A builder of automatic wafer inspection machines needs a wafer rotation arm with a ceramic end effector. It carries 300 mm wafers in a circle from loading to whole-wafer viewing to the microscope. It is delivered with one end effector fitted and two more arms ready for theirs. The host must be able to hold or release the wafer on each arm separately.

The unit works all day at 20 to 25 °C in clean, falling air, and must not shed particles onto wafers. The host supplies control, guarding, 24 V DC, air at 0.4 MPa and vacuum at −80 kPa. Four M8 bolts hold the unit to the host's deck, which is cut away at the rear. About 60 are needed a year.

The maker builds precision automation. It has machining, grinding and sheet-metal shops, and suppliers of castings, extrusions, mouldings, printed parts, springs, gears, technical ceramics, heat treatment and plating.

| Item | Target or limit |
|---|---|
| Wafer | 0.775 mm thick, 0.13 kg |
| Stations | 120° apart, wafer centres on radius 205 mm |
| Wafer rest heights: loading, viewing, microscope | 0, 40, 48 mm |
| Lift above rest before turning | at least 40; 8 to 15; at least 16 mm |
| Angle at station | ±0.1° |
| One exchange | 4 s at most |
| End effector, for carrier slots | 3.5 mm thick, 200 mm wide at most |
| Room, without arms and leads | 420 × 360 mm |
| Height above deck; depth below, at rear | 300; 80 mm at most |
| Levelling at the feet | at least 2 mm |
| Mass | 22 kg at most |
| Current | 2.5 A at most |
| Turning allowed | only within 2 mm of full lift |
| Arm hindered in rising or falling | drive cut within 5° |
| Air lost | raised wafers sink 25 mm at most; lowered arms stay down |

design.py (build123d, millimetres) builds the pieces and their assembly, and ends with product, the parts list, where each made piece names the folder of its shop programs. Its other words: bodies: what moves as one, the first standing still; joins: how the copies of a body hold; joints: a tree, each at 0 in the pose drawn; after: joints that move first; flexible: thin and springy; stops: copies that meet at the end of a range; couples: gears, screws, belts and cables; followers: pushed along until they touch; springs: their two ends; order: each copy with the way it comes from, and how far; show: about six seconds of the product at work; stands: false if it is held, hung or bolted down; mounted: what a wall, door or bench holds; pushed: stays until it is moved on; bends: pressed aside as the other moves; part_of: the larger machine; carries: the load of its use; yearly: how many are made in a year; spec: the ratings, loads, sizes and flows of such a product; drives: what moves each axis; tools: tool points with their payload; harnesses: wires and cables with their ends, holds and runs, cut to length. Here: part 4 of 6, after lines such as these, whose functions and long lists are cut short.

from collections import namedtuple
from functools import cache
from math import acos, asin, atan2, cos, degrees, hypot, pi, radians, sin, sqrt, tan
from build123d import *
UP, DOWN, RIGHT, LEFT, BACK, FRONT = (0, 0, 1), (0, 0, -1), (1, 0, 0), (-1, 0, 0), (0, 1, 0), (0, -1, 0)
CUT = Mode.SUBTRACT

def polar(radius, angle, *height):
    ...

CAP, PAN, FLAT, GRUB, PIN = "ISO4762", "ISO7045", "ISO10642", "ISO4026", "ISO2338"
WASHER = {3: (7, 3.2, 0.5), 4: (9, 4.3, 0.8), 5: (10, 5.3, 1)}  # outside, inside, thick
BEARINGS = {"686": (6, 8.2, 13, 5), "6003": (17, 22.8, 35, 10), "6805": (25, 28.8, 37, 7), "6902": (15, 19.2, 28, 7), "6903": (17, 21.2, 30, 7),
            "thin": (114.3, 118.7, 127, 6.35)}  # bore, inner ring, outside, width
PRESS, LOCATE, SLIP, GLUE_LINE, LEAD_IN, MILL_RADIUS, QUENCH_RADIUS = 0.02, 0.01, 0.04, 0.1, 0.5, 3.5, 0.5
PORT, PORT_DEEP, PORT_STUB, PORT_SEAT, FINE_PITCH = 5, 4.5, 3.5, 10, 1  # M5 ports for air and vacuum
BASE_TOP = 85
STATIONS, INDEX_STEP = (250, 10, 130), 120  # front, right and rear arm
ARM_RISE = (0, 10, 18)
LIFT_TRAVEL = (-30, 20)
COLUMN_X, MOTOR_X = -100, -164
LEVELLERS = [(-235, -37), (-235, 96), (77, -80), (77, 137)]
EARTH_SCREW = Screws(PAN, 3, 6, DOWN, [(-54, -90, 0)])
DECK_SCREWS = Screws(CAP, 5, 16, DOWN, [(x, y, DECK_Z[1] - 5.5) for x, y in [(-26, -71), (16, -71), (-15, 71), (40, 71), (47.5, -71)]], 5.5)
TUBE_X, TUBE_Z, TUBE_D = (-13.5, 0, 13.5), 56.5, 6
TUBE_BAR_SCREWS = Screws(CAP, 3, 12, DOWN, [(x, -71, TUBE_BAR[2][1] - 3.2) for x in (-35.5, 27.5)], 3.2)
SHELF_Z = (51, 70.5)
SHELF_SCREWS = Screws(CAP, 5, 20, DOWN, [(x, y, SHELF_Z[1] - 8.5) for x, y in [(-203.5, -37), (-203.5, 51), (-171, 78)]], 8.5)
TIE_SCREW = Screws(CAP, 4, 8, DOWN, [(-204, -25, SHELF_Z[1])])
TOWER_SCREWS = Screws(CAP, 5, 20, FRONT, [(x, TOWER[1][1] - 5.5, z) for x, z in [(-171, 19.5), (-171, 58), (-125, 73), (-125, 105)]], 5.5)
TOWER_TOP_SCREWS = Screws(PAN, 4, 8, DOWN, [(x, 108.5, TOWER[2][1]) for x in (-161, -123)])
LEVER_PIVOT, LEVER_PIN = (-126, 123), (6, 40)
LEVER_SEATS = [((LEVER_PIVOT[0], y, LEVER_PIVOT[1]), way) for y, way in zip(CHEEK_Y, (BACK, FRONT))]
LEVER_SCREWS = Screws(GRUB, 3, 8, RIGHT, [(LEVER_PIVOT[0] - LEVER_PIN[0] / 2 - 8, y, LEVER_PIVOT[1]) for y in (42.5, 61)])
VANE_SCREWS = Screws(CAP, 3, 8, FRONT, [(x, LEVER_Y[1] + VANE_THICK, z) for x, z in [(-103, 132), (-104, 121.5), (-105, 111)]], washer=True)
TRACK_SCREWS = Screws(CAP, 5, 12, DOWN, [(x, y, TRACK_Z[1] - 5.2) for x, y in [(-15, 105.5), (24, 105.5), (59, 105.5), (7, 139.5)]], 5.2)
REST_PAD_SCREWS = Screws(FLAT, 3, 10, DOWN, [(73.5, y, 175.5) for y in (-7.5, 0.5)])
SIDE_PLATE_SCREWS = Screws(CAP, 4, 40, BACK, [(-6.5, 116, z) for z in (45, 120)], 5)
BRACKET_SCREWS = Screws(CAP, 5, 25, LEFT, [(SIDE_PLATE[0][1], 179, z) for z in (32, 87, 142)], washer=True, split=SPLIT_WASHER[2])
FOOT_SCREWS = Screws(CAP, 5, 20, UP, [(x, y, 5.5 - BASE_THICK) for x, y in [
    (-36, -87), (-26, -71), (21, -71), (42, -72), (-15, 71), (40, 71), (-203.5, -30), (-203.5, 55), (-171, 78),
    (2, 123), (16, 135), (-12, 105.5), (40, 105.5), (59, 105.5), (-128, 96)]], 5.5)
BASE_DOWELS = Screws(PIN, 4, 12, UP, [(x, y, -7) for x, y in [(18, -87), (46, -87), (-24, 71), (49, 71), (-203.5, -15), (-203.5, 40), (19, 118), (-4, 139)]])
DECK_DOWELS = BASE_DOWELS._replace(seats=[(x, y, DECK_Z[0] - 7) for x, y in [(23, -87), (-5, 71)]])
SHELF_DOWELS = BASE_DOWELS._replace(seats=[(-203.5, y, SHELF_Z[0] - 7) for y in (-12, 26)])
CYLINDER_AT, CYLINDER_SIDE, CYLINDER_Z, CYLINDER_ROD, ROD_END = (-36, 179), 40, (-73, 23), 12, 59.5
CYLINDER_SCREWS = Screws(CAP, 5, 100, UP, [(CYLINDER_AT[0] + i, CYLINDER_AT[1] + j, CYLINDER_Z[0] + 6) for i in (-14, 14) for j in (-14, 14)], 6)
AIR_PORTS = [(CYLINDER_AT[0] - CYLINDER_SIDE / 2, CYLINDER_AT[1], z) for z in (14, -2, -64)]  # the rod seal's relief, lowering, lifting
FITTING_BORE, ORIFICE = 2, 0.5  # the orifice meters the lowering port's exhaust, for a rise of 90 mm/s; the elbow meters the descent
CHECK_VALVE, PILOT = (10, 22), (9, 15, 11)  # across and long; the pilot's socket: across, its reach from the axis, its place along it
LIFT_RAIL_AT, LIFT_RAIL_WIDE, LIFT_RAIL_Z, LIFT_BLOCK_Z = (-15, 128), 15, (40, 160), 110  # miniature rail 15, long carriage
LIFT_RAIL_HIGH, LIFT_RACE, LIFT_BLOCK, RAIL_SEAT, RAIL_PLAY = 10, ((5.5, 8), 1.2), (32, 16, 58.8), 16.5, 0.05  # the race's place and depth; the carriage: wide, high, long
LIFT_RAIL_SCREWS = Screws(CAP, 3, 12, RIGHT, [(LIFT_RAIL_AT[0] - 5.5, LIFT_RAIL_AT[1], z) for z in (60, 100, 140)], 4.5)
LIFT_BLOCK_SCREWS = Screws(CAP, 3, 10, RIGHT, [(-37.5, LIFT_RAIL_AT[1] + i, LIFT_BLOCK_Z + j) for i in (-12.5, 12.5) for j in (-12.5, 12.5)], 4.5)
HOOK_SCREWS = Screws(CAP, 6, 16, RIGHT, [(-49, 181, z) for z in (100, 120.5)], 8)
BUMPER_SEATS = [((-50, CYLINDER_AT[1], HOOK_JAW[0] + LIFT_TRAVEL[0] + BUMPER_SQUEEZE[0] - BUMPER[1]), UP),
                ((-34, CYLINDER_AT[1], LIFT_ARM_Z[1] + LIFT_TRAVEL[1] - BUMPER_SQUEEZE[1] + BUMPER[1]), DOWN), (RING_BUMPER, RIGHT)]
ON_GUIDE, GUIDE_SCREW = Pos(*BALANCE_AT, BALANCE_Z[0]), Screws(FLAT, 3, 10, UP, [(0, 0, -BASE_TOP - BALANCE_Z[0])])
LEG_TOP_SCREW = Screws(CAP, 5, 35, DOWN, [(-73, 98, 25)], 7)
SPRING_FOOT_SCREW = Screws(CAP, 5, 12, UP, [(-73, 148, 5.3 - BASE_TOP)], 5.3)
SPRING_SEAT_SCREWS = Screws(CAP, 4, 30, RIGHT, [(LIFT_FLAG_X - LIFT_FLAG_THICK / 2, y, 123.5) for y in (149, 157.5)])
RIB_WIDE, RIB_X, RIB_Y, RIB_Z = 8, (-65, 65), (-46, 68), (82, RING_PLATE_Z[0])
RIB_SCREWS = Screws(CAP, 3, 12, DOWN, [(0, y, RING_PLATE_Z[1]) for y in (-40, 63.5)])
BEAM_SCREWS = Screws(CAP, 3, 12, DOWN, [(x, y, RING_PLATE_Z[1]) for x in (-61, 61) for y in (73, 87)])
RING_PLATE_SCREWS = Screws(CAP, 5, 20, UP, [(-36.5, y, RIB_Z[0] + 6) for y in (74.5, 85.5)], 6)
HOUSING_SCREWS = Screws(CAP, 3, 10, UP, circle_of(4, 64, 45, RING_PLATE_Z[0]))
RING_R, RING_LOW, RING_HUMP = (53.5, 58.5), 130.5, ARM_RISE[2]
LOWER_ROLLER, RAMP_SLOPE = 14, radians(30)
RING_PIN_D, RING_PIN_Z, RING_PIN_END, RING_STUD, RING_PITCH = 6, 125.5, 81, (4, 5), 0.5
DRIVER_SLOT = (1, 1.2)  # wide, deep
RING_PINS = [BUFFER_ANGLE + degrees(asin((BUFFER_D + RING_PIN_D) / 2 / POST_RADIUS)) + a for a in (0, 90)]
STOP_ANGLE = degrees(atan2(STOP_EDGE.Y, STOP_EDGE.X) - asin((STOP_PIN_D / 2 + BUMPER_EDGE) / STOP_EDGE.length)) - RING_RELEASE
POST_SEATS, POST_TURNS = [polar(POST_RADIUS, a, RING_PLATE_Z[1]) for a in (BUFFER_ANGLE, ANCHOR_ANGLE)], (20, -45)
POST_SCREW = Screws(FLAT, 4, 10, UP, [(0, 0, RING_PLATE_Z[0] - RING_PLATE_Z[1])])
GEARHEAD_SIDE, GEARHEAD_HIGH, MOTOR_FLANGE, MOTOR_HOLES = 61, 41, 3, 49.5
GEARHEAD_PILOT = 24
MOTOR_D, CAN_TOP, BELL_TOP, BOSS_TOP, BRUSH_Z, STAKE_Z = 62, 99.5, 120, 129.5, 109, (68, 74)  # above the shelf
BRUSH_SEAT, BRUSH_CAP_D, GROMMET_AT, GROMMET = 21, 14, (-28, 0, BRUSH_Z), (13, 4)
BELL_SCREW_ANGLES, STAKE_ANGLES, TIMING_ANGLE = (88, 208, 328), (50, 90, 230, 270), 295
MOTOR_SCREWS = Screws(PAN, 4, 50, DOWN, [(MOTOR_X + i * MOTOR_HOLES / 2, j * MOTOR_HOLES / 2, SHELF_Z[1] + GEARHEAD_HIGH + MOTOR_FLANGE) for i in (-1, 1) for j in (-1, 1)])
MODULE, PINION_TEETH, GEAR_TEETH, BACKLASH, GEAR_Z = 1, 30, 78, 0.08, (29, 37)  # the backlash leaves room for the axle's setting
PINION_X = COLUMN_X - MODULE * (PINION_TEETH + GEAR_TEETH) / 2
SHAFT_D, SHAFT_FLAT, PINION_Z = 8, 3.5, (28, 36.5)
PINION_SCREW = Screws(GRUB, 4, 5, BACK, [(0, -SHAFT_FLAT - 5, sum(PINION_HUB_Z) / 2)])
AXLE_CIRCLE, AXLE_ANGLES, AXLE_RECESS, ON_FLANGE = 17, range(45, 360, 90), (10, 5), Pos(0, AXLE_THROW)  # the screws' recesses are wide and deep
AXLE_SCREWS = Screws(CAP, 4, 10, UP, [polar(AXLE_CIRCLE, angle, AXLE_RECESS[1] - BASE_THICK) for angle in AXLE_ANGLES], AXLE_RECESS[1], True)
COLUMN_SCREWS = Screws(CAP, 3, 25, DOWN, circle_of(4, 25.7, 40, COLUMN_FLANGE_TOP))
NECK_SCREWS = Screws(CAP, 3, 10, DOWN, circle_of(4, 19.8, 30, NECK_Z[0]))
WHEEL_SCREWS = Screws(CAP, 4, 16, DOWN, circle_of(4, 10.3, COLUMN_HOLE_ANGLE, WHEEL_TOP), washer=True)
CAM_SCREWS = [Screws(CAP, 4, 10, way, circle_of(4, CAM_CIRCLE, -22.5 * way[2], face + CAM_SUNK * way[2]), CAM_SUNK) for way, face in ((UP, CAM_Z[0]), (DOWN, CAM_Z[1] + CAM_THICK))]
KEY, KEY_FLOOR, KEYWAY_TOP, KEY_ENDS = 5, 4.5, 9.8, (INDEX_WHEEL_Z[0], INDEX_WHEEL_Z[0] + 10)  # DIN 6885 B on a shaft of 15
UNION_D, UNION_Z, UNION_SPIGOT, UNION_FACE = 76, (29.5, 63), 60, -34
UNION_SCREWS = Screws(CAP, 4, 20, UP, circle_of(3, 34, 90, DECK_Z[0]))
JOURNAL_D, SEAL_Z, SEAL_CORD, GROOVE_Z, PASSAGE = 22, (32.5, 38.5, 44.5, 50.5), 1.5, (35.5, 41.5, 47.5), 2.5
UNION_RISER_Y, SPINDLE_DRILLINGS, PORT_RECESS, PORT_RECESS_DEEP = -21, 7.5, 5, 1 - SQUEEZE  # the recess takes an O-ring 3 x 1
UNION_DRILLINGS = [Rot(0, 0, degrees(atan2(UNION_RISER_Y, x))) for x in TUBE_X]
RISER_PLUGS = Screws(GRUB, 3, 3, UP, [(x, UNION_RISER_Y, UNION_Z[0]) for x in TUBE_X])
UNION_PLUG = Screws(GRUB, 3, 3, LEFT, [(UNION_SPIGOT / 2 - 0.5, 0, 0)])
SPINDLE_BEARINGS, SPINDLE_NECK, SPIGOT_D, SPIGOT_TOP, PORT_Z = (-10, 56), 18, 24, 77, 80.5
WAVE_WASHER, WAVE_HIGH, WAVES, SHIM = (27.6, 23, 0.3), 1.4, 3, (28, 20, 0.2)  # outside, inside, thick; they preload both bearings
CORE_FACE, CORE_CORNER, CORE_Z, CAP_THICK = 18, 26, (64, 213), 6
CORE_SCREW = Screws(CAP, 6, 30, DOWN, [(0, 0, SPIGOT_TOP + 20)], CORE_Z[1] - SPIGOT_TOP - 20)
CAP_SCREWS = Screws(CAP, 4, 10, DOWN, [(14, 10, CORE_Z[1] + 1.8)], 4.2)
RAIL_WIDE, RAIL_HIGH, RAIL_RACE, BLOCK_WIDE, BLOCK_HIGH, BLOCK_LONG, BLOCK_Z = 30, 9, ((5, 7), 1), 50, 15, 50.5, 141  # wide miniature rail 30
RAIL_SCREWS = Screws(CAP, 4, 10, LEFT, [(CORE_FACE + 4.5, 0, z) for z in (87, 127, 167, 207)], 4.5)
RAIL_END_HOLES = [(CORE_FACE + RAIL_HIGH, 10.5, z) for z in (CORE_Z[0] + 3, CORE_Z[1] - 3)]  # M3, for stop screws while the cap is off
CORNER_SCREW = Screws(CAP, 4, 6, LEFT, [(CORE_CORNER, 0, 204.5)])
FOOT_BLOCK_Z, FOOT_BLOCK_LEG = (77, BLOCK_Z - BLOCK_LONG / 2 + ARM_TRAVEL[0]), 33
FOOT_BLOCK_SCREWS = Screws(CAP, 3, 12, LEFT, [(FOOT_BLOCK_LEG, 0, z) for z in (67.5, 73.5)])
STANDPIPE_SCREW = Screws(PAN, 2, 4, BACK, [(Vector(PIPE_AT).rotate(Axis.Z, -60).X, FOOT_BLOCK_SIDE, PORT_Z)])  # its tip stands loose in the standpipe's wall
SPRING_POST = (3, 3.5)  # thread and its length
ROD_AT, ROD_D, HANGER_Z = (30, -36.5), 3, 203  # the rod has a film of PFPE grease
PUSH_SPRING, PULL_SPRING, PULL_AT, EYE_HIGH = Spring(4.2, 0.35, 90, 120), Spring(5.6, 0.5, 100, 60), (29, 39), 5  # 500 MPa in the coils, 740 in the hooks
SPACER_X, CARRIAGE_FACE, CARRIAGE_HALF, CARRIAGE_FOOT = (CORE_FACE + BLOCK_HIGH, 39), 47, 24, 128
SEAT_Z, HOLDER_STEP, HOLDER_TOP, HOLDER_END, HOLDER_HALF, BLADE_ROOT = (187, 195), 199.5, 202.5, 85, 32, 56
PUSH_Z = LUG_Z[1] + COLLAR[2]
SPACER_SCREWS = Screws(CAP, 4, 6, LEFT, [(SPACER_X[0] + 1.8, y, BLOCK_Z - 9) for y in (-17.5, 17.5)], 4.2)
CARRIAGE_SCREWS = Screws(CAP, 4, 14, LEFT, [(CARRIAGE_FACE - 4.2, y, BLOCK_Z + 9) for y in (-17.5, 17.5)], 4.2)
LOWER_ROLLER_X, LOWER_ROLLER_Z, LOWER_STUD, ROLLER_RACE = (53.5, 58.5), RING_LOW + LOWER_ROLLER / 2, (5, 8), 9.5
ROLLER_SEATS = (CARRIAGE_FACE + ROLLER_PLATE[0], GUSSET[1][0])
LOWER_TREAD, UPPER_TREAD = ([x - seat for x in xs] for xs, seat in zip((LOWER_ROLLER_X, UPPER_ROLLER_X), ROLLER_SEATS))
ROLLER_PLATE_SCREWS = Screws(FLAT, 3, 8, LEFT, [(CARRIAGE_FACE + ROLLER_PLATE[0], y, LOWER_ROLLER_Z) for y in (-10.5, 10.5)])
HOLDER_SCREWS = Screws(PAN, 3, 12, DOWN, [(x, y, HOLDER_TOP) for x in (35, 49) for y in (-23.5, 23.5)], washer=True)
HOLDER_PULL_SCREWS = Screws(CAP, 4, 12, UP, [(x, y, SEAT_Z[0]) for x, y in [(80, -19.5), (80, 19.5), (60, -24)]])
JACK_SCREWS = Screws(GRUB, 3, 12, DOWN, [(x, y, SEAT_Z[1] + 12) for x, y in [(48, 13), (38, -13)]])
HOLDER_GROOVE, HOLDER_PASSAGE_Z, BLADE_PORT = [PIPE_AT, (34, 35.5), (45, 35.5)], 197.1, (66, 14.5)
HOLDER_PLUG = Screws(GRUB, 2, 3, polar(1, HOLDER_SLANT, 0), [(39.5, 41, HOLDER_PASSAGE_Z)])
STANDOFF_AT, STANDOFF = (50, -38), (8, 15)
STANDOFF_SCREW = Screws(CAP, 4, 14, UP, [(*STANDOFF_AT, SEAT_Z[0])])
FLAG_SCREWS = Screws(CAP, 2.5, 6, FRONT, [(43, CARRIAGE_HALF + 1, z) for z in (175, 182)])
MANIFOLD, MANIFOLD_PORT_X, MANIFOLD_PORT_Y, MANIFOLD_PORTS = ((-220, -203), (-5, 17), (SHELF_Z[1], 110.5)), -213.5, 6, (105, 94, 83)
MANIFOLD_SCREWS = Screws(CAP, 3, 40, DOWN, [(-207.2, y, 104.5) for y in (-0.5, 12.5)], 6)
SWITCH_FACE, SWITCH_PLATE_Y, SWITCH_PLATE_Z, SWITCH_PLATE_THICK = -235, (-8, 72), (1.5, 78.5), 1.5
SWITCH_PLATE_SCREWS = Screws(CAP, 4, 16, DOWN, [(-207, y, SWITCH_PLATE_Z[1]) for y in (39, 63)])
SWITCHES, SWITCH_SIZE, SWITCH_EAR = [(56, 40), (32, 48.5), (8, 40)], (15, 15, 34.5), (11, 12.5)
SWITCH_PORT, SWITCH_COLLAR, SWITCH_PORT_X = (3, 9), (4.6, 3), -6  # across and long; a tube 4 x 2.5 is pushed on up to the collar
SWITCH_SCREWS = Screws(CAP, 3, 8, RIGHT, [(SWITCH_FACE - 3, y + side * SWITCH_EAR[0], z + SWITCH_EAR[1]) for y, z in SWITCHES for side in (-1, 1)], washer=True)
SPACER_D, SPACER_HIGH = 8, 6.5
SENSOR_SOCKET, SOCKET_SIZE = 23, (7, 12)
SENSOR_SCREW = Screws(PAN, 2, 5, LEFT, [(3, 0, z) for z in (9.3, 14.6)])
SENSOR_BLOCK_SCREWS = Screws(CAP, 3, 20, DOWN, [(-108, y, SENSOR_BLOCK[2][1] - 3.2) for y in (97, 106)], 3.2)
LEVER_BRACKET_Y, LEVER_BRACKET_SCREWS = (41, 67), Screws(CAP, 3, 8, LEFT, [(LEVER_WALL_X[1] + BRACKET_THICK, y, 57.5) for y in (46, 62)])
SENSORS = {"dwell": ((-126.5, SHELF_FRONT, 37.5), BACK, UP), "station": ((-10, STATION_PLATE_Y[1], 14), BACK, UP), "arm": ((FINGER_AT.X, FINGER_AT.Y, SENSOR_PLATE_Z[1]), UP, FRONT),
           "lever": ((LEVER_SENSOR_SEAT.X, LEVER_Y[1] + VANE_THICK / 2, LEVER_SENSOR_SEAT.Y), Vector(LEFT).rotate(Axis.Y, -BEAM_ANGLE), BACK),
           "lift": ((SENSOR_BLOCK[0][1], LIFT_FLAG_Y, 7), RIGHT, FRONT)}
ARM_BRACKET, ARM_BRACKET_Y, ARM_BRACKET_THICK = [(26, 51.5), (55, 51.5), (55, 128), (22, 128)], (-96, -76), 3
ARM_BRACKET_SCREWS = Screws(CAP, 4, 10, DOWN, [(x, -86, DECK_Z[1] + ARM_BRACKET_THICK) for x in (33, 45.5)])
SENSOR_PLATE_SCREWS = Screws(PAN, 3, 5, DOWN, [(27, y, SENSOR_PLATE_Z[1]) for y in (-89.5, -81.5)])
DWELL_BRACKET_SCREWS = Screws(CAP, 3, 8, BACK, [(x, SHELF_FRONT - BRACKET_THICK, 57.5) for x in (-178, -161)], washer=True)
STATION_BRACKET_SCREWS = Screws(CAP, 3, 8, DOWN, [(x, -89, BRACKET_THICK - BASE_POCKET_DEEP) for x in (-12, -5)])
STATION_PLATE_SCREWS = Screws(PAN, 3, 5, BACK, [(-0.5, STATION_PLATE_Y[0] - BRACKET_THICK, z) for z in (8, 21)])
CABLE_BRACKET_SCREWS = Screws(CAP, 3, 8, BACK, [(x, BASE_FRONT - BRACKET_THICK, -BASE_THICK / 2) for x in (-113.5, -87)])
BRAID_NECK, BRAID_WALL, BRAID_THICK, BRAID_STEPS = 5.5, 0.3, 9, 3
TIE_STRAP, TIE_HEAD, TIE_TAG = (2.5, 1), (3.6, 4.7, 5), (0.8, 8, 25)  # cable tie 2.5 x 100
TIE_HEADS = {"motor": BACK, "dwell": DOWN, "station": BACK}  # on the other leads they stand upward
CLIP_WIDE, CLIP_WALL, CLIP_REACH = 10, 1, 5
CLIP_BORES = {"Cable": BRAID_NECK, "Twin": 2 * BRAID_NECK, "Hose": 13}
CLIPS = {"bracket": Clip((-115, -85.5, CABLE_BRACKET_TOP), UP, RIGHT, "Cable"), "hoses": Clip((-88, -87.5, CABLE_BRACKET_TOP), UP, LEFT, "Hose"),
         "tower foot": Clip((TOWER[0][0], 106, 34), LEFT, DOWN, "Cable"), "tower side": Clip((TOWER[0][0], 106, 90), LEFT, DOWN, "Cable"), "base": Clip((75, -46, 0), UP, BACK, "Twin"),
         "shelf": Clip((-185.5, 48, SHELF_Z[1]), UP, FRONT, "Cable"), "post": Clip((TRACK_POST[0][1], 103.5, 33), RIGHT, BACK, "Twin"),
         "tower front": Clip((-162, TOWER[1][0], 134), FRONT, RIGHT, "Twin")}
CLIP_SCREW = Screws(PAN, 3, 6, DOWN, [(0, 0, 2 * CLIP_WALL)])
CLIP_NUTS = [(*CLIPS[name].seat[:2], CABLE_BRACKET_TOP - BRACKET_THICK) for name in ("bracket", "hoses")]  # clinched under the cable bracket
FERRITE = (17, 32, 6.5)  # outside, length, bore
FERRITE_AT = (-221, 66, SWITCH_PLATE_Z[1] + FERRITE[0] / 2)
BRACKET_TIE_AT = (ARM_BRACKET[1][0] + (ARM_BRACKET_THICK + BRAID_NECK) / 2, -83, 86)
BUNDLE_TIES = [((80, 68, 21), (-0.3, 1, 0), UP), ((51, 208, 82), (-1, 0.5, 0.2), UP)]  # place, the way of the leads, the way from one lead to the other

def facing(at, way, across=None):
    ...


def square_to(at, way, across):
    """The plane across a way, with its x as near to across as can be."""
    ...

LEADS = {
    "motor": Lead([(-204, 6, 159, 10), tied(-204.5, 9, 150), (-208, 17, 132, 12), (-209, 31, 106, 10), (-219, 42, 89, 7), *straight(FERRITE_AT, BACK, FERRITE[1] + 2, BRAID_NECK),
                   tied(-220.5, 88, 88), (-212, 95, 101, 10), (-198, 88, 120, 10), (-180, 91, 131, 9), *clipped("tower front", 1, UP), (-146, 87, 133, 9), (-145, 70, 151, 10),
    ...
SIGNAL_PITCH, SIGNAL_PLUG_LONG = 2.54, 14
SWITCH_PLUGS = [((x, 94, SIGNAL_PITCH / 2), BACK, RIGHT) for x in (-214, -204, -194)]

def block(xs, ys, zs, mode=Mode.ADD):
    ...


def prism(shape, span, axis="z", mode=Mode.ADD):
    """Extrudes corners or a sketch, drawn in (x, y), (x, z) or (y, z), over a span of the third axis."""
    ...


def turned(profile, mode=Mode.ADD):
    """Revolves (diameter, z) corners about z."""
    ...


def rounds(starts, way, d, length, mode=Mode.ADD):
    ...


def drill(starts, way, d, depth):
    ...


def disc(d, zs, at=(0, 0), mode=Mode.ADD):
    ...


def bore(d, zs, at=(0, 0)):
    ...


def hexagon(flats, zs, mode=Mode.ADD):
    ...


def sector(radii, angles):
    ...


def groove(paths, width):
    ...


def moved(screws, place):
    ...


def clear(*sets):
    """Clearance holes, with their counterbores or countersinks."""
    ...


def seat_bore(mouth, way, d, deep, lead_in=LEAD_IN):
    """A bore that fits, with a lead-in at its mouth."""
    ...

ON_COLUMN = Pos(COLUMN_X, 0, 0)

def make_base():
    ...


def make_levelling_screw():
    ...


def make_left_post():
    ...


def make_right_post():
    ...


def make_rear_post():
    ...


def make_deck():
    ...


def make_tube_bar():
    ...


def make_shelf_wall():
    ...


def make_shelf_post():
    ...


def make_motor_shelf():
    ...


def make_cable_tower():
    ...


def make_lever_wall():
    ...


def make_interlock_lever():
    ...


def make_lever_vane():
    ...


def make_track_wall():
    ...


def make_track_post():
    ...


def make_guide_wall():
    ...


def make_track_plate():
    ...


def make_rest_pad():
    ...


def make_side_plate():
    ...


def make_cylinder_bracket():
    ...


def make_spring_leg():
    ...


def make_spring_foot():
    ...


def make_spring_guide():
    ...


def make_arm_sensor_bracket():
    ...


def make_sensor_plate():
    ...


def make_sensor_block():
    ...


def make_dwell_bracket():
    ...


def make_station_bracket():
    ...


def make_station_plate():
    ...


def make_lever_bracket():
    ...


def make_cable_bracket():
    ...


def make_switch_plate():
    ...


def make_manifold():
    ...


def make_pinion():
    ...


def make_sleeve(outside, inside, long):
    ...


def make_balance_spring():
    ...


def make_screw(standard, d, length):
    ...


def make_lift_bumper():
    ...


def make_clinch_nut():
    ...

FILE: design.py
def make_lock_nut(d, outside):
    with BuildPart() as p:
        turned([(d, 0), (d + 4, 0), (outside, 1.2), (outside, 5), (d, 5)])
        with PolarLocations(outside / 2, 4):
            Box(4, 4, 12, mode=CUT)
    return p.part


def make_inner_ring(size):
    inside, ring, _, wide = BEARINGS[size]
    return make_sleeve(ring, inside, wide)


def make_outer_ring(size):
    _, ring, outside, wide = BEARINGS[size]
    lip = outside - (ring - BEARINGS[size][0])
    with BuildPart() as p:
        turned([(outside, 0), (outside, wide), (lip, wide), (lip, wide - 0.3), (ring + 0.1, wide - 0.3), (ring + 0.1, 0.3), (lip, 0.3), (lip, 0)])
    return p.part


def make_wave_washer():
    outside, inside, thick = WAVE_WASHER
    rise = (WAVE_HIGH - thick) / 2
    rims = [Edge.make_spline([polar(d / 2, a, rise + rise * cos(radians(WAVES * a))) for a in range(0, 360, 10)], periodic=True) for d in (inside, outside)]
    with BuildPart() as p:
        extrude(Face.make_surface_from_curves(*rims), thick, dir=UP)
    return p.part


def make_o_ring(inside, cord):
    with BuildPart() as p:
        Torus((inside + cord) / 2, cord / 2)
    return p.part


def make_dowel(d, long):
    with BuildPart() as p:
        disc(d, (0, long))
        chamfer(p.edges().filter_by(GeomType.CIRCLE), 0.4)
    return p.part


def make_key():
    with BuildPart() as p:
        block((KEY_FLOOR, KEY_FLOOR + KEY), (-KEY / 2, KEY / 2), KEY_ENDS)
    return p.part


def make_follower(d, zs, stud, long):
    """A stud-type cam follower with a socket; its shoulder is on z = 0."""
    with BuildPart() as p:
        turned([(0, -long), (stud, -long), (stud, 0), (0.65 * d, 0), (0.65 * d, zs[0]), (d, zs[0], 0.4), (d, zs[1], 0.4), (0.75 * d, zs[1]), (0.75 * d, zs[1] - 0.4),
                (0.65 * d, zs[1] - 0.4), (0.65 * d, zs[1]), (0, zs[1])])
        hexagon(stud / 2, (zs[1] - 2.5, zs[1]), CUT)
    return p.part


def make_roller_stud():
    (d, long), (slot, deep), top = LOWER_STUD, DRIVER_SLOT, LOWER_TREAD[1]
    with BuildPart() as p:
        turned([(0, -long), (d, -long), (d, 0), (ROLLER_RACE, 0), (ROLLER_RACE, top), (0, top)])
        block((-ROLLER_RACE, ROLLER_RACE), (-slot / 2, slot / 2), (top - deep, top), CUT)
        bore(d / 2, (top - 2 * deep, top))  # for grease
    return p.part

def make_lower_roller():
    foot, top = LOWER_TREAD
    with BuildPart() as p:
        turned([(ROLLER_RACE + SLIP, foot), (LOWER_ROLLER, foot, 0.4), (LOWER_ROLLER, top, 0.4), (ROLLER_RACE + SLIP, top)])
    return p.part


def make_arm_rail():
    ((near, far), deep), half = RAIL_RACE, RAIL_WIDE / 2
    with BuildPart() as p:
        block((CORE_FACE, CORE_FACE + RAIL_HIGH), (-half, half), CORE_Z)
        for side in (-1, 1):
            block((CORE_FACE + near, CORE_FACE + far), (side * (half - deep), side * half), CORE_Z, CUT)
        clear(RAIL_SCREWS)
        drill(RAIL_END_HOLES, LEFT, 3, 6)
    return p.part


def make_arm_block():
    ((near, far), deep), half, zs = RAIL_RACE, RAIL_WIDE / 2 + RAIL_PLAY, (BLOCK_Z - BLOCK_LONG / 2, BLOCK_Z + BLOCK_LONG / 2)
    with BuildPart() as p:
        block((CORE_FACE + 3, SPACER_X[0]), (-BLOCK_WIDE / 2, BLOCK_WIDE / 2), zs)
        block((CORE_FACE, CORE_FACE + RAIL_HIGH + RAIL_PLAY), (-half, half), zs, CUT)
        for side in (-1, 1):
            block((CORE_FACE + near + RAIL_PLAY, CORE_FACE + far - RAIL_PLAY), (side * (half - deep), side * half), zs)
        drill([(SPACER_X[0], y, z) for _, y, z in SPACER_SCREWS.seats + CARRIAGE_SCREWS.seats], LEFT, 4, 5)
    return p.part


def make_lift_rail():
    (x, y), ((near, far), deep), half = LIFT_RAIL_AT, LIFT_RACE, LIFT_RAIL_WIDE / 2
    with BuildPart() as p:
        block((x - LIFT_RAIL_HIGH, x), (y - half, y + half), LIFT_RAIL_Z)
        for side in (-1, 1):
            block((x - far, x - near), (y + side * (half - deep), y + side * half), LIFT_RAIL_Z, CUT)
        clear(LIFT_RAIL_SCREWS)
    return p.part


def make_lift_block():
    (x, y), ((near, far), deep), (wide, high, long), half = LIFT_RAIL_AT, LIFT_RACE, LIFT_BLOCK, LIFT_RAIL_WIDE / 2 + RAIL_PLAY
    zs = (LIFT_BLOCK_Z - long / 2, LIFT_BLOCK_Z + long / 2)
    with BuildPart() as p:
        block((x - high, x - high / 4), (y - wide / 2, y + wide / 2), zs)
        block((x - LIFT_RAIL_HIGH - RAIL_PLAY, x), (y - half, y + half), zs, CUT)
        for side in (-1, 1):
            block((x - far + RAIL_PLAY, x - near - RAIL_PLAY), (y + side * (half - deep), y + side * half), zs)
        drill([(x - high, j, k) for _, j, k in LIFT_BLOCK_SCREWS.seats], RIGHT, LIFT_BLOCK_SCREWS.d, 4)
    return p.part


def square(side, radius):
    return [(i * side / 2, j * side / 2, radius) for i, j in ((1, 1), (-1, 1), (-1, -1), (1, -1))]


ON_SHELF = Pos(MOTOR_X, 0, SHELF_Z[1])
OUTPUT_AT = (PINION_X - MOTOR_X, 0)


def make_gearhead():
    with BuildPart() as p:
        prism(square(GEARHEAD_SIDE, 3), (0, GEARHEAD_HIGH))
        disc(GEARHEAD_PILOT - SLIP, (-3, 0), OUTPUT_AT)
        bore(SHAFT_D + 0.05, (-3, 12), OUTPUT_AT)
        clear(moved(MOTOR_SCREWS, ON_SHELF.inverse()))
    return p.part


def make_gearhead_shaft():
    with BuildPart() as p:
        disc(SHAFT_D, (GEAR_Z[0], SHELF_Z[1] + 12))
        block((-SHAFT_D, SHAFT_D), (-SHAFT_D, -SHAFT_FLAT), (GEAR_Z[0], SHELF_Z[0]), CUT)
    return p.part


def make_motor_can():
    foot, screw = GEARHEAD_HIGH + MOTOR_FLANGE, make_screw(PAN, 2.5, 5)
    with BuildPart() as p:
        prism(square(GEARHEAD_SIDE, 3), (GEARHEAD_HIGH, GEARHEAD_HIGH + 1))  # the end plate under the flange
        prism(square(GEARHEAD_SIDE - 1, 4), (GEARHEAD_HIGH + 1, foot))
        fillet(p.edges().group_by(Axis.Z)[-1], 0.6)
        turned([(0, foot), (MOTOR_D - 1, foot, 5), (MOTOR_D - 1, CAN_TOP), (0, CAN_TOP)])
        prism(sector((MOTOR_D / 2 - 2, MOTOR_D / 2), (TIMING_ANGLE - 11, TIMING_ANGLE + 11)), (CAN_TOP - 0.5, CAN_TOP), mode=CUT)  # the range in which the bell is timed
        for angle in BELL_SCREW_ANGLES:  # the end bell's screws in their slots
            drill([polar(MOTOR_D / 2 - 1.5, angle + a, CAN_TOP - 4) for a in (-10, 10)], polar(1, angle, 0), 3, 2)
            prism(sector((MOTOR_D / 2 - 1.4, MOTOR_D / 2), (angle - 10, angle + 10)), (CAN_TOP - 5.4, CAN_TOP - 2.6), mode=CUT)
            add(facing(polar(MOTOR_D / 2 - 0.7, angle, CAN_TOP - 4), polar(1, angle, 0)) * screw)
        for angle in STAKE_ANGLES:  # stakes that place the magnets
            prism(sector((MOTOR_D / 2 - 1.3, MOTOR_D / 2), (angle - 4, angle + 4)), STAKE_Z, mode=CUT)
        clear(moved(MOTOR_SCREWS, ON_SHELF.inverse()))
    return p.part


def make_motor_bell():
    with BuildPart() as p:
        turned([(0, CAN_TOP), (MOTOR_D - 1, CAN_TOP), (MOTOR_D - 2.5, BELL_TOP, 9), (26.5, BELL_TOP, 1), (25.5, BOSS_TOP, 1.5), (16, BOSS_TOP, 1), (14, BOSS_TOP - 3), (7, BOSS_TOP - 3),
                (7, BOSS_TOP - 6), (5, BOSS_TOP - 6), (5, BOSS_TOP - 4), (1.5, BOSS_TOP - 4), (0, BOSS_TOP - 5.5)])  # with the armature's end
        for side in (-1, 1):  # brush boxes
            block((-9.5, 9.5), (side * 18, side * 29), (BRUSH_Z - 5, BELL_TOP - 0.5))
            block((-5.5, 5.5), (side * BRUSH_SEAT, side * MOTOR_D), (BRUSH_Z, BELL_TOP), CUT)
            drill([(0, side * BRUSH_SEAT, BRUSH_Z)], (0, side, 0), BRUSH_CAP_D, MOTOR_D)
        disc(2, (CAN_TOP, CAN_TOP + 4.5), polar(MOTOR_D / 2 - 1, TIMING_ANGLE))  # timing rib
        drill([GROMMET_AT], LEFT, *GROMMET)
        drill([(20, 0, BELL_TOP)], DOWN, 2.5, 4)
    return p.part


def make_brush_cap():
    with BuildPart() as p:
        turned([(0, 0), (BRUSH_CAP_D, 0), (BRUSH_CAP_D, 12.5, 0.8), (10.5, 12.5), (10.5, 11.5), (9.5, 11.5), (9.5, 13, 0.5), (0, 13)])
        block((-5, 5), (-0.6, 0.6), (11.8, 13), CUT)
    return p.part


def make_motor_grommet():
    d, long = GROMMET
    with BuildPart() as p:
        turned([(0, 0), (d, 0), (d, long, 1.5), (0, long)])
    return p.part


def make_cylinder_body():
    half = CYLINDER_SIDE / 2
    with BuildPart() as p:
        prism(square(CYLINDER_SIDE, 3), CYLINDER_Z)
        for offset_ in (-5.5, 5.5):  # sensor grooves
            for side in (-1, 1):
                block((offset_ - 1.6, offset_ + 1.6), (side * (half - 4), side * half), CYLINDER_Z, CUT)
            block((half - 4, half), (offset_ - 1.6, offset_ + 1.6), CYLINDER_Z, CUT)
            block((-half, 4 - half), (offset_ - 1.6, offset_ + 1.6), (-56, -10), CUT)
        bore(CYLINDER_ROD + 0.1, (CYLINDER_Z[0] + 10, CYLINDER_Z[1]))
        drill([(-half, y - CYLINDER_AT[1], z) for _, y, z in AIR_PORTS], RIGHT, PORT, PORT_DEEP)
        clear(moved(CYLINDER_SCREWS, Pos(*CYLINDER_AT).inverse()))
    return p.part


def make_cylinder_rod():
    with BuildPart() as p:
        disc(CYLINDER_ROD, (CYLINDER_Z[0] + 11 - LIFT_TRAVEL[0], ROD_END))
        for side in (-1, 1):
            block((side * 5, side * 7), (-6, 6), (ROD_END - 5, ROD_END), CUT)
        bore(6, (ROD_END - 12, ROD_END))
    return p.part


def make_push_fitting(passage):
    with BuildPart() as p:
        turned([(FITTING_BORE, -PORT_STUB), (PORT, -PORT_STUB), (PORT, 0), (9.5, 0), (9.5, 13), (7, 13), (7, 14), (9, 14), (9, 15.5), (4, 15.5), (4, 3), (0, 3), (0, 2), (FITTING_BORE, 2)])
        bore(passage, (2, 3))
    return p.part


def make_check_valve():
    """It traps the air above the piston until its pilot has pressure; the orifice fitting is screwed into its end."""
    (across, long), (socket, reach, place) = CHECK_VALVE, PILOT
    with BuildPart() as p:
        turned([(0, -PORT_STUB), (PORT, -PORT_STUB), (PORT, 0), (across, 0), (across, long), (0, long)])
        rounds([(0, 0, place)], RIGHT, socket, reach)
        drill([(reach, 0, place)], LEFT, 4, reach - across / 2 - 1)
        drill([(0, 0, long)], DOWN, PORT, PORT_DEEP)
        bore(FITTING_BORE, (-PORT_STUB, long))
    return p.part


def make_air_elbow():
    with BuildPart() as p:
        turned([(0, -PORT_STUB), (PORT, -PORT_STUB), (PORT, 0), (10, 0), (10, 12), (0, 12)])
        hexagon(8, (12, 15))
        rounds([(0, 0, 7)], RIGHT, 8, 10)
        rounds([(10, 0, 7)], RIGHT, 10.5, 12)
        drill([(0, 0, 7)], RIGHT, 4, 22)
        bore(2, (-PORT_STUB, 7))
    return p.part


def make_barb():
    with BuildPart() as p:
        turned([(0, -PORT_STUB), (PORT, -PORT_STUB), (PORT, 0), (4, 0), (4, 6), (4.8, 6), (3.8, 9.5), (0, 9.5)])
        hexagon(7, (0, 3))
        bore(2.5, (-PORT_STUB, 9.5))
    return p.part


def make_barb_elbow():
    with BuildPart() as p:
        disc(PORT, (-PORT_STUB, 0))
        block((-3.5, 3.5), (-3.5, 3.5), (0, 7))
        hexagon(6, (7, 9))
        rounds([(0, 0, 4)], RIGHT, 3, 10)
        drill([(0, 0, 4)], RIGHT, 1.8, 10)
        bore(2.5, (-PORT_STUB, 5.5))
    return p.part


def make_vacuum_switch():
    deep, wide, high = SWITCH_SIZE
    ears = [(side * SWITCH_EAR[0], SWITCH_EAR[1]) for side in (-1, 1)]
    with BuildPart() as p:
        block((-deep, 0), (-wide / 2, wide / 2), (0, high))
        prism(groove([ears], 7), (-3, 0), "x")
        drill([(0, *ear) for ear in ears], LEFT, 3.2, 3)
        disc(SWITCH_PORT[0], (-SWITCH_PORT[1], 0), (SWITCH_PORT_X, 0))
        disc(SWITCH_COLLAR[0], (-SWITCH_COLLAR[1], 0), (SWITCH_PORT_X, 0))
        bore(1.6, (-SWITCH_PORT[1], 3), (SWITCH_PORT_X, 0))
        drill([(-11, y, high) for y in (-3.5, 3.5)], DOWN, 4, 1)  # trimmer and lamp
    return p.part


def make_slot_sensor():
    with BuildPart() as p:
        prism([(0, -6.5), (16, -6.5), (16, -2.5), (7, -2.5), (7, 2.5), (16, 2.5), (16, 6.5), (3, 6.5), (3, 17.5), (0, 17.5)], (-3.5, 3.5), "y")
        clear(SENSOR_SCREW)
    return p.part


def make_sensor_socket():
    with BuildPart() as p:
        block((0, SOCKET_SIZE[0]), (-SOCKET_SIZE[1] / 2, SOCKET_SIZE[1] / 2), (17.5, SENSOR_SOCKET))
    return p.part


def make_spring_post():
    with BuildPart() as p:
        disc(SPRING_POST[0], (-SPRING_POST[1], EYE_HIGH + 2))
        hexagon(5, (0, 2))
        drill([(-2, 0, EYE_HIGH)], RIGHT, 1.4, 4)
    return p.part


def make_standoff():
    with BuildPart() as p:
        hexagon(STANDOFF[0], (0, STANDOFF[1]))
        seat_bore((0, 0, STANDOFF[1]), DOWN, STANDOFF_SCREW.d, STANDOFF[1])
    return p.part


@cache
def braid_sections(name):
    """The plane, the width and the mark of each section; between stations, the width blends from one to the next."""
    stations = [(Vector(x, y, z), wide, *mark, "")[:3] for x, y, z, wide, *mark in LEADS[name].braid]
    line = Edge.make_spline([point for point, _, _ in stations])
    marks = [(line.param_at_point(point), wide, mark) for point, wide, mark in stations]
    steps = [(a + (b - a) * k / BRAID_STEPS, first + (last - first) * sin(pi / 2 * k / BRAID_STEPS) ** 2, "" if k else mark)
             for (a, first, mark), (b, last, _) in zip(marks, marks[1:]) for k in range(BRAID_STEPS)]
    sections, across = [], UP
    for u, wide, mark in [*steps, marks[-1]]:
        sections.append((square_to(line @ u, line % u, across), wide, mark))
        across = sections[-1][0].x_dir
    return sections


def make_braid(name):
    """A thin sleeve: an outer and an inner skin, lofted from station to station, and a rim at each end."""
    outer, inner = ([plane * Ellipse(wide / 2 - inset, min(wide, BRAID_THICK) / 2 - inset) for plane, wide, _ in braid_sections(name)] for inset in (0, BRAID_WALL))
    skins = [Shell.make_loft([section.wire() for section in side[k:k + BRAID_STEPS + 1]]).face() for side in (outer, inner) for k in range(0, len(side) - 1, BRAID_STEPS)]
    with BuildPart() as p:
        add(Solid(Shell([*skins, *[(outer[k] - inner[k]).face() for k in (0, -1)]])))
    return p.part


def make_tie(inside, tag=False):
    """A cable tie drawn tight round a section, with its head toward +x; a marker tie has a tag opposite."""
    (wide, thick), bounds = TIE_STRAP, inside.bounding_box()
    with BuildPart() as p:
        prism(offset(inside, thick, mode=Mode.PRIVATE), (-wide / 2, wide / 2))
        prism(inside, (-wide / 2, wide / 2), mode=CUT)
        with Locations((bounds.max.X + (TIE_HEAD[0] + thick) / 2, 0)):
            Box(*TIE_HEAD)
        if tag:
            block((bounds.min.X - thick / 2, -BRAID_THICK / 2 - thick), (-thick, thick), (-wide / 2, wide / 2))
            with Locations((-BRAID_THICK / 2 - thick, 0)):
                Box(*TIE_TAG)
    return p.part


def make_cable_tie(tag=False):
    return make_tie(Circle(BRAID_NECK / 2), tag)


def make_bundle_tie():
    return make_tie(SlotCenterToCenter(BRAID_NECK, BRAID_NECK))


def make_bracket_tie():
    (front, back), (_, y, _) = ARM_BRACKET_Y, BRACKET_TIE_AT
    with BuildSketch() as inside:
        Circle(BRAID_NECK / 2)
        with Locations((-BRAID_NECK / 2, front - y)):
            Rectangle(ARM_BRACKET_THICK, back - front, align=(Align.MAX, Align.MIN))
        make_hull()
    return make_tie(inside.sketch)


def make_ferrite():
    d, long, hole = FERRITE
    with BuildPart() as p:
        turned([(hole, -long / 2), (d, -long / 2, 2), (d, long / 2, 2), (hole, long / 2)])
        block((d / 2 - 2.5, d / 2), (-0.2, 0.2), (-long / 2, long / 2), CUT)  # the seam of the two shells
        for z in (-7, 7):  # latches, each beside its window
            block((d / 2 - 1, d / 2 + 1), (-2.5, 2.5), (z - 2, z + 2))
            block((d / 2 - 2.5, d / 2), (-5, -2.5), (z - 1.5, z + 1.5), CUT)
        block((3, 5), (-d / 2, 2.5 - d / 2), (-1.5, 1.5), CUT)  # the window of the core's spring
    return p.part


def make_motor_plug():
    with BuildPart() as p:
        block((-4.8, 4.8), (-2.7, 2.7), (0, 11))
        for x in (-2.1, 2.1):
            block((x - 1.8, x + 1.8), (-1.8, 1.8), (11, 20))
            block((x - 1.1, x + 1.1), (-1.1, 1.1), (13, 20), CUT)
        prism([(4.8, 7), (6.5, 7), (6.5, 2), (7.7, 2), (7.7, 17), (5.8, 16), (6.5, 14.5), (6.5, 9.5), (4.8, 9.5)], (-1.7, 1.7), "y")  # latch
    return p.part


def make_signal_plug():
    with BuildPart() as p:
        block((-1.5 * SIGNAL_PITCH, 1.5 * SIGNAL_PITCH), (-SIGNAL_PITCH / 2, SIGNAL_PITCH / 2), (0, SIGNAL_PLUG_LONG))
        with GridLocations(SIGNAL_PITCH, 0, 3, 1):
            block((-0.32, 0.32), (-0.32, 0.32), (SIGNAL_PLUG_LONG, SIGNAL_PLUG_LONG + 6))
            block((-0.8, 0.8), (0.7, SIGNAL_PITCH), (8, 10), CUT)  # the contact's latch
    return p.part


def make_clip(kind):
    """A P-clip; its screw's hole is at the origin."""
    radius = CLIP_BORES[kind] / 2
    mouth = (-CLIP_WIDE / 2, -radius - CLIP_REACH, radius + CLIP_WALL)
    with BuildPart() as p:
        rounds([mouth], RIGHT, 2 * (radius + CLIP_WALL), CLIP_WIDE)
        block((-CLIP_WIDE / 2, CLIP_WIDE / 2), (mouth[1], 0), (0, 2 * CLIP_WALL))
        disc(CLIP_WIDE, (0, 2 * CLIP_WALL))
        drill([mouth], RIGHT, 2 * radius, CLIP_WIDE)
        clear(CLIP_SCREW)
    return p.part


# ======== Places
DATUM = Pos(0, 0, BASE_TOP)
COLUMN, PINION, MOTOR, CYLINDER = DATUM * ON_COLUMN, DATUM * Pos(PINION_X, 0), DATUM * ON_SHELF, DATUM * Pos(*CYLINDER_AT)
FACES = [DATUM * Rot(0, 0, angle) for angle in STATIONS]
CORNERS = [face * Rot(0, 0, 60) for face in FACES]
ARMS = [face * Pos(0, 0, rise) for face, rise in zip(FACES, ARM_RISE)]
BLADE = ARMS[2] * Pos(0, 0, HOLDER_STEP)
SENSOR_PLACES = [DATUM * Plane(at, x_dir=out, z_dir=along).location for at, out, along in SENSORS.values()]
PUSH_LENGTHS = [HANGER_Z - PUSH_Z - rise for rise in ARM_RISE]
PULL_LENGTHS = [SEAT_Z[1] + rise - FOOT_BLOCK_Z[1] - 2 * EYE_HIGH for rise in ARM_RISE]
PIN_PLACES = [DATUM * facing(polar(RING_R[1], a, RING_PIN_Z), polar(1, a, 0), UP) for a in (*RING_PINS, STOP_ANGLE)]
CLIP_PLACES = {kind: {name: DATUM * facing(*clip[:3]) for name, clip in CLIPS.items() if clip.kind == kind} for kind in CLIP_BORES}
TIE_PLACES = {kind: [(name, DATUM * square_to(plane.origin, plane.z_dir, TIE_HEADS.get(name, UP)).location) for name in LEADS for plane, _, mark in braid_sections(name) if mark == kind]
              for kind in ("tie", "tag")}
PLUG_PLACES = [DATUM * square_to(*plug).location for plug in [*[lead.plug for lead in LEADS.values()], *SWITCH_PLUGS]]
ROLLER_PLACES = [arm * facing((ROLLER_SEATS[0], 0, LOWER_ROLLER_Z), RIGHT, (0, 1, -1)) for arm in ARMS]
PIVOT_PLACES = [DATUM * facing(*seat) for seat in LEVER_SEATS]
PORT_SEAL_PLACES = [*[corner * facing((CORE_CORNER + PORT_RECESS_DEEP / 2, 0, PORT_Z), RIGHT) for corner in CORNERS],
                    *[corner * Pos(SPINDLE_DRILLINGS, 0, SPIGOT_TOP - PORT_RECESS_DEEP / 2) for corner in CORNERS], BLADE * Pos(*BLADE_PORT, -PORT_RECESS_DEEP / 2)]

# Each set of screws, and the places at which it is used.
FASTENERS = {
    "Foot screw": (FOOT_SCREWS, [DATUM]), "Deck screw": (DECK_SCREWS, [DATUM]), "Shelf screw": (SHELF_SCREWS, [DATUM]), "Earth screw": (EARTH_SCREW, [DATUM]),
    "Tube bar screw": (TUBE_BAR_SCREWS, [DATUM]), "Tie screw": (TIE_SCREW, [DATUM]), "Tower screw": (TOWER_SCREWS, [DATUM]), "Tower top screw": (TOWER_TOP_SCREWS, [DATUM]),
    "Track screw": (TRACK_SCREWS, [DATUM]), "Rest pad screw": (REST_PAD_SCREWS, FACES[2:]), "Side plate screw": (SIDE_PLATE_SCREWS, [DATUM]),
    "Bracket screw": (BRACKET_SCREWS, [DATUM]), "Cylinder screw": (CYLINDER_SCREWS, [DATUM]), "Lift rail screw": (LIFT_RAIL_SCREWS, [DATUM]),
    "Leg screw": (LEG_TOP_SCREW, [DATUM]), "Spring foot screw": (SPRING_FOOT_SCREW, [DATUM]), "Guide screw": (GUIDE_SCREW, [DATUM * ON_GUIDE]),
    "Motor screw": (MOTOR_SCREWS, [DATUM]), "Axle screw": (AXLE_SCREWS, [COLUMN * ON_FLANGE]), "Union screw": (UNION_SCREWS, [DATUM]),
    "Riser plug screw": (RISER_PLUGS, [DATUM]), "Union plug screw": (UNION_PLUG, [DATUM * turn * Pos(0, 0, z) for turn, z in zip(UNION_DRILLINGS, GROOVE_Z)]),
    "Standpipe screw": (STANDPIPE_SCREW, CORNERS), "Holder plug screw": (HOLDER_PLUG, ARMS),
    "Manifold screw": (MANIFOLD_SCREWS, [DATUM]), "Switch plate screw": (SWITCH_PLATE_SCREWS, [DATUM]), "Switch screw": (SWITCH_SCREWS, [DATUM]),
    "Sensor screw": (SENSOR_SCREW, SENSOR_PLACES), "Arm bracket screw": (ARM_BRACKET_SCREWS, [DATUM]),
    "Sensor plate screw": (SENSOR_PLATE_SCREWS, [DATUM]), "Sensor block screw": (SENSOR_BLOCK_SCREWS, [DATUM]), "Dwell bracket screw": (DWELL_BRACKET_SCREWS, [DATUM]),
    "Station bracket screw": (STATION_BRACKET_SCREWS, [DATUM]), "Station plate screw": (STATION_PLATE_SCREWS, [DATUM]), "Cable bracket screw": (CABLE_BRACKET_SCREWS, [DATUM]),
    "Clip screw": (CLIP_SCREW, [place for places in CLIP_PLACES.values() for place in places.values()]),
    "Pinion screw": (PINION_SCREW, [PINION]), "Column screw": (COLUMN_SCREWS, [COLUMN]), "Neck screw": (NECK_SCREWS, [COLUMN]),
    "Hand wheel screw": (WHEEL_SCREWS, [COLUMN]), "Lower cam screw": (CAM_SCREWS[0], [COLUMN]), "Upper cam screw": (CAM_SCREWS[1], [COLUMN]),
    "Core screw": (CORE_SCREW, [DATUM]), "Turret cap screw": (CAP_SCREWS, FACES), "Rail screw": (RAIL_SCREWS, FACES),
    "Corner screw": (CORNER_SCREW, CORNERS), "Foot block screw": (FOOT_BLOCK_SCREWS, CORNERS),
    "Spacer screw": (SPACER_SCREWS, ARMS), "Carriage screw": (CARRIAGE_SCREWS, ARMS), "Roller plate screw": (ROLLER_PLATE_SCREWS, ARMS),
    "Holder screw": (HOLDER_SCREWS, ARMS), "Holder pull screw": (HOLDER_PULL_SCREWS, ARMS), "Jack screw": (JACK_SCREWS, ARMS),
    "Standoff screw": (STANDOFF_SCREW, ARMS), "Flag screw": (FLAG_SCREWS, ARMS),
    "Lift block screw": (LIFT_BLOCK_SCREWS, [DATUM]), "Hook screw": (HOOK_SCREWS, [DATUM]), "Spring seat screw": (SPRING_SEAT_SCREWS, [DATUM]),
    "Ring plate screw": (RING_PLATE_SCREWS, [DATUM]), "Rib screw": (RIB_SCREWS, [DATUM * Pos(x, 0) for x in RIB_X]), "Beam screw": (BEAM_SCREWS, [DATUM]),
    "Housing screw": (HOUSING_SCREWS, [DATUM]), "Post screw": (POST_SCREW, [DATUM * Pos(seat) for seat in POST_SEATS]),

    "Lever screw": (LEVER_SCREWS, [DATUM]), "Vane screw": (VANE_SCREWS, [DATUM]), "Lever bracket screw": (LEVER_BRACKET_SCREWS, [DATUM]),
}


def seats_of(name):
    s, places = FASTENERS[name]
    return [place * facing(seat, -Vector(s.way)) for place in places for seat in s.seats]


def screwed(name):
    s = FASTENERS[name][0]
    return each([seat * Pos(0, 0, WASHER[s.d][2] + s.split if s.washer else 0) for seat in seats_of(name)], make_screw(s.standard, s.d, s.length))


def washers(name):
    return each(seats_of(name), make_sleeve(*WASHER[FASTENERS[name][0].d]))


def each(places, piece):
    return [place * piece for place in places]


def spots(points, way=UP, across=None, on=(DATUM,)):
    return [place * facing(at, way, across) for place in on for at in points]


if __name__ == "__main__":
    assembly = Compound(children=[
        DATUM * make_base(),  # Base-1
        *each(spots([(*at, 0) for at in LEVELLERS]), make_levelling_screw()),  # Levelling screw
        *each(spots(BASE_DOWELS.seats + DECK_DOWELS.seats + SHELF_DOWELS.seats), make_dowel(BASE_DOWELS.d, BASE_DOWELS.length)),  # Dowel
        DATUM * make_left_post(),  # Left post-1
        DATUM * make_right_post(),  # Right post-1
        DATUM * make_rear_post(),  # Rear post-1
        DATUM * make_deck(),  # Deck-1
        DATUM * make_tube_bar(),  # Tube bar-1
        *each(spots([(x, y, SHELF_Z[1]) for x, y, _ in SWITCH_PLATE_SCREWS.seats]), make_sleeve(SPACER_D, 4.3, SPACER_HIGH)),  # Spacer sleeve
        DATUM * make_shelf_wall(),  # Shelf wall-1
        DATUM * make_shelf_post(),  # Shelf post-1
        DATUM * make_motor_shelf(),  # Motor shelf-1
        DATUM * make_cable_tower(),  # Cable tower-1
        DATUM * make_lever_wall(),  # Lever wall-1
        DATUM * make_interlock_lever(),  # Interlock lever-1
        DATUM * make_lever_vane(),  # Lever vane-1
        PIVOT_PLACES[0] * make_dowel(*LEVER_PIN),  # Lever pin-1
        *each(PIVOT_PLACES, make_inner_ring("686")),  # Lever bearing inner
        *each(PIVOT_PLACES, make_outer_ring("686")),  # Lever bearing outer
        DATUM * make_track_wall(),  # Track wall-1
        DATUM * make_track_post(),  # Track post-1
        DATUM * make_guide_wall(),  # Guide wall-1
        DATUM * make_track_plate(),  # Track plate-1
        FACES[2] * make_rest_pad(),  # Rest pad-1
        DATUM * make_side_plate(),  # Side plate-1
        DATUM * make_cylinder_bracket(),  # Cylinder bracket-1
        *each([DATUM * facing(*seat) for seat in BUMPER_SEATS], make_lift_bumper()),  # Lift bumper
        DATUM * make_spring_leg(),  # Spring leg-1
        DATUM * make_spring_foot(),  # Spring foot-1
        DATUM * ON_GUIDE * make_spring_guide(),  # Spring guide-1
        DATUM * ON_GUIDE * make_balance_spring(),  # Balance spring-1
        DATUM * make_arm_sensor_bracket(),  # Arm sensor bracket-1
        DATUM * make_sensor_plate(),  # Sensor plate-1
        DATUM * make_sensor_block(),  # Sensor block-1
        DATUM * make_dwell_bracket(),  # Dwell bracket-1
        DATUM * make_station_bracket(),  # Station bracket-1
        DATUM * make_station_plate(),  # Station plate-1
        DATUM * make_lever_bracket(),  # Lever bracket-1
        DATUM * make_cable_bracket(),  # Cable bracket-1
        *each(spots(CLIP_NUTS, DOWN), make_clinch_nut()),  # Clip nut
        *each(CLIP_PLACES["Cable"].values(), make_clip("Cable")),  # Cable clip
        *each(CLIP_PLACES["Twin"].values(), make_clip("Twin")),  # Twin clip
        CLIP_PLACES["Hose"]["hoses"] * make_clip("Hose"),  # Hose clip-1
        DATUM * make_braid("motor"),  # Motor braid-1
        DATUM * make_braid("dwell"),  # Dwell braid-1
        DATUM * make_braid("station"),  # Station braid-1
        DATUM * make_braid("arm"),  # Arm braid-1
        DATUM * make_braid("lever"),  # Lever braid-1
        DATUM * make_braid("lift"),  # Lift braid-1
        *each([place for _, place in TIE_PLACES["tie"]], make_cable_tie()),  # Cable tie
        *each([place for _, place in TIE_PLACES["tag"]], make_cable_tie(tag=True)),  # Marker tie
        *each([DATUM * square_to(*tie).location for tie in BUNDLE_TIES], make_bundle_tie()),  # Bundle tie
        DATUM * Pos(BRACKET_TIE_AT) * make_bracket_tie(),  # Bracket tie-1
        DATUM * facing(FERRITE_AT, BACK, LEFT) * make_ferrite(),  # Ferrite-1
        PLUG_PLACES[0] * make_motor_plug(),  # Motor plug-1
        *each(PLUG_PLACES[1:], make_signal_plug()),  # Signal plug
        *each(SENSOR_PLACES, make_slot_sensor()),  # Slot sensor
        *each(SENSOR_PLACES, make_sensor_socket()),  # Sensor socket
        DATUM * make_switch_plate(),  # Switch plate-1
        *each(spots([(SWITCH_FACE + SWITCH_PLATE_THICK, y, z) for _, y, z in SWITCH_SCREWS.seats], RIGHT), make_clinch_nut()),  # Switch nut
        *each([DATUM * Pos(SWITCH_FACE, *at) for at in SWITCHES], make_vacuum_switch()),  # Vacuum switch
        DATUM * make_manifold(),  # Manifold-1
        *each(spots([(MANIFOLD_PORT_X, MANIFOLD[1][0], z) for z in MANIFOLD_PORTS], FRONT) + spots([(MANIFOLD_PORT_X, MANIFOLD[1][1], z) for z in MANIFOLD_PORTS], BACK)
              + spots([(x, UNION_FACE, TUBE_Z) for x in TUBE_X], FRONT), make_barb()),  # Barb fitting
        *each(spots([(MANIFOLD[0][0], MANIFOLD_PORT_Y, z) for z in MANIFOLD_PORTS], LEFT, FRONT), make_barb_elbow()),  # Barb elbow
        MOTOR * make_gearhead(),  # Gearhead-1
        MOTOR * make_motor_can(),  # Motor can-1
        MOTOR * make_motor_bell(),  # Motor bell-1
        *each([MOTOR * facing((0, side * BRUSH_SEAT, BRUSH_Z), (0, side, 0)) for side in (-1, 1)], make_brush_cap()),  # Brush cap
        MOTOR * facing(GROMMET_AT, LEFT) * make_motor_grommet(),  # Motor grommet-1
        PINION * make_gearhead_shaft(),  # Gearhead shaft-1
        PINION * make_pinion(),  # Pinion-1
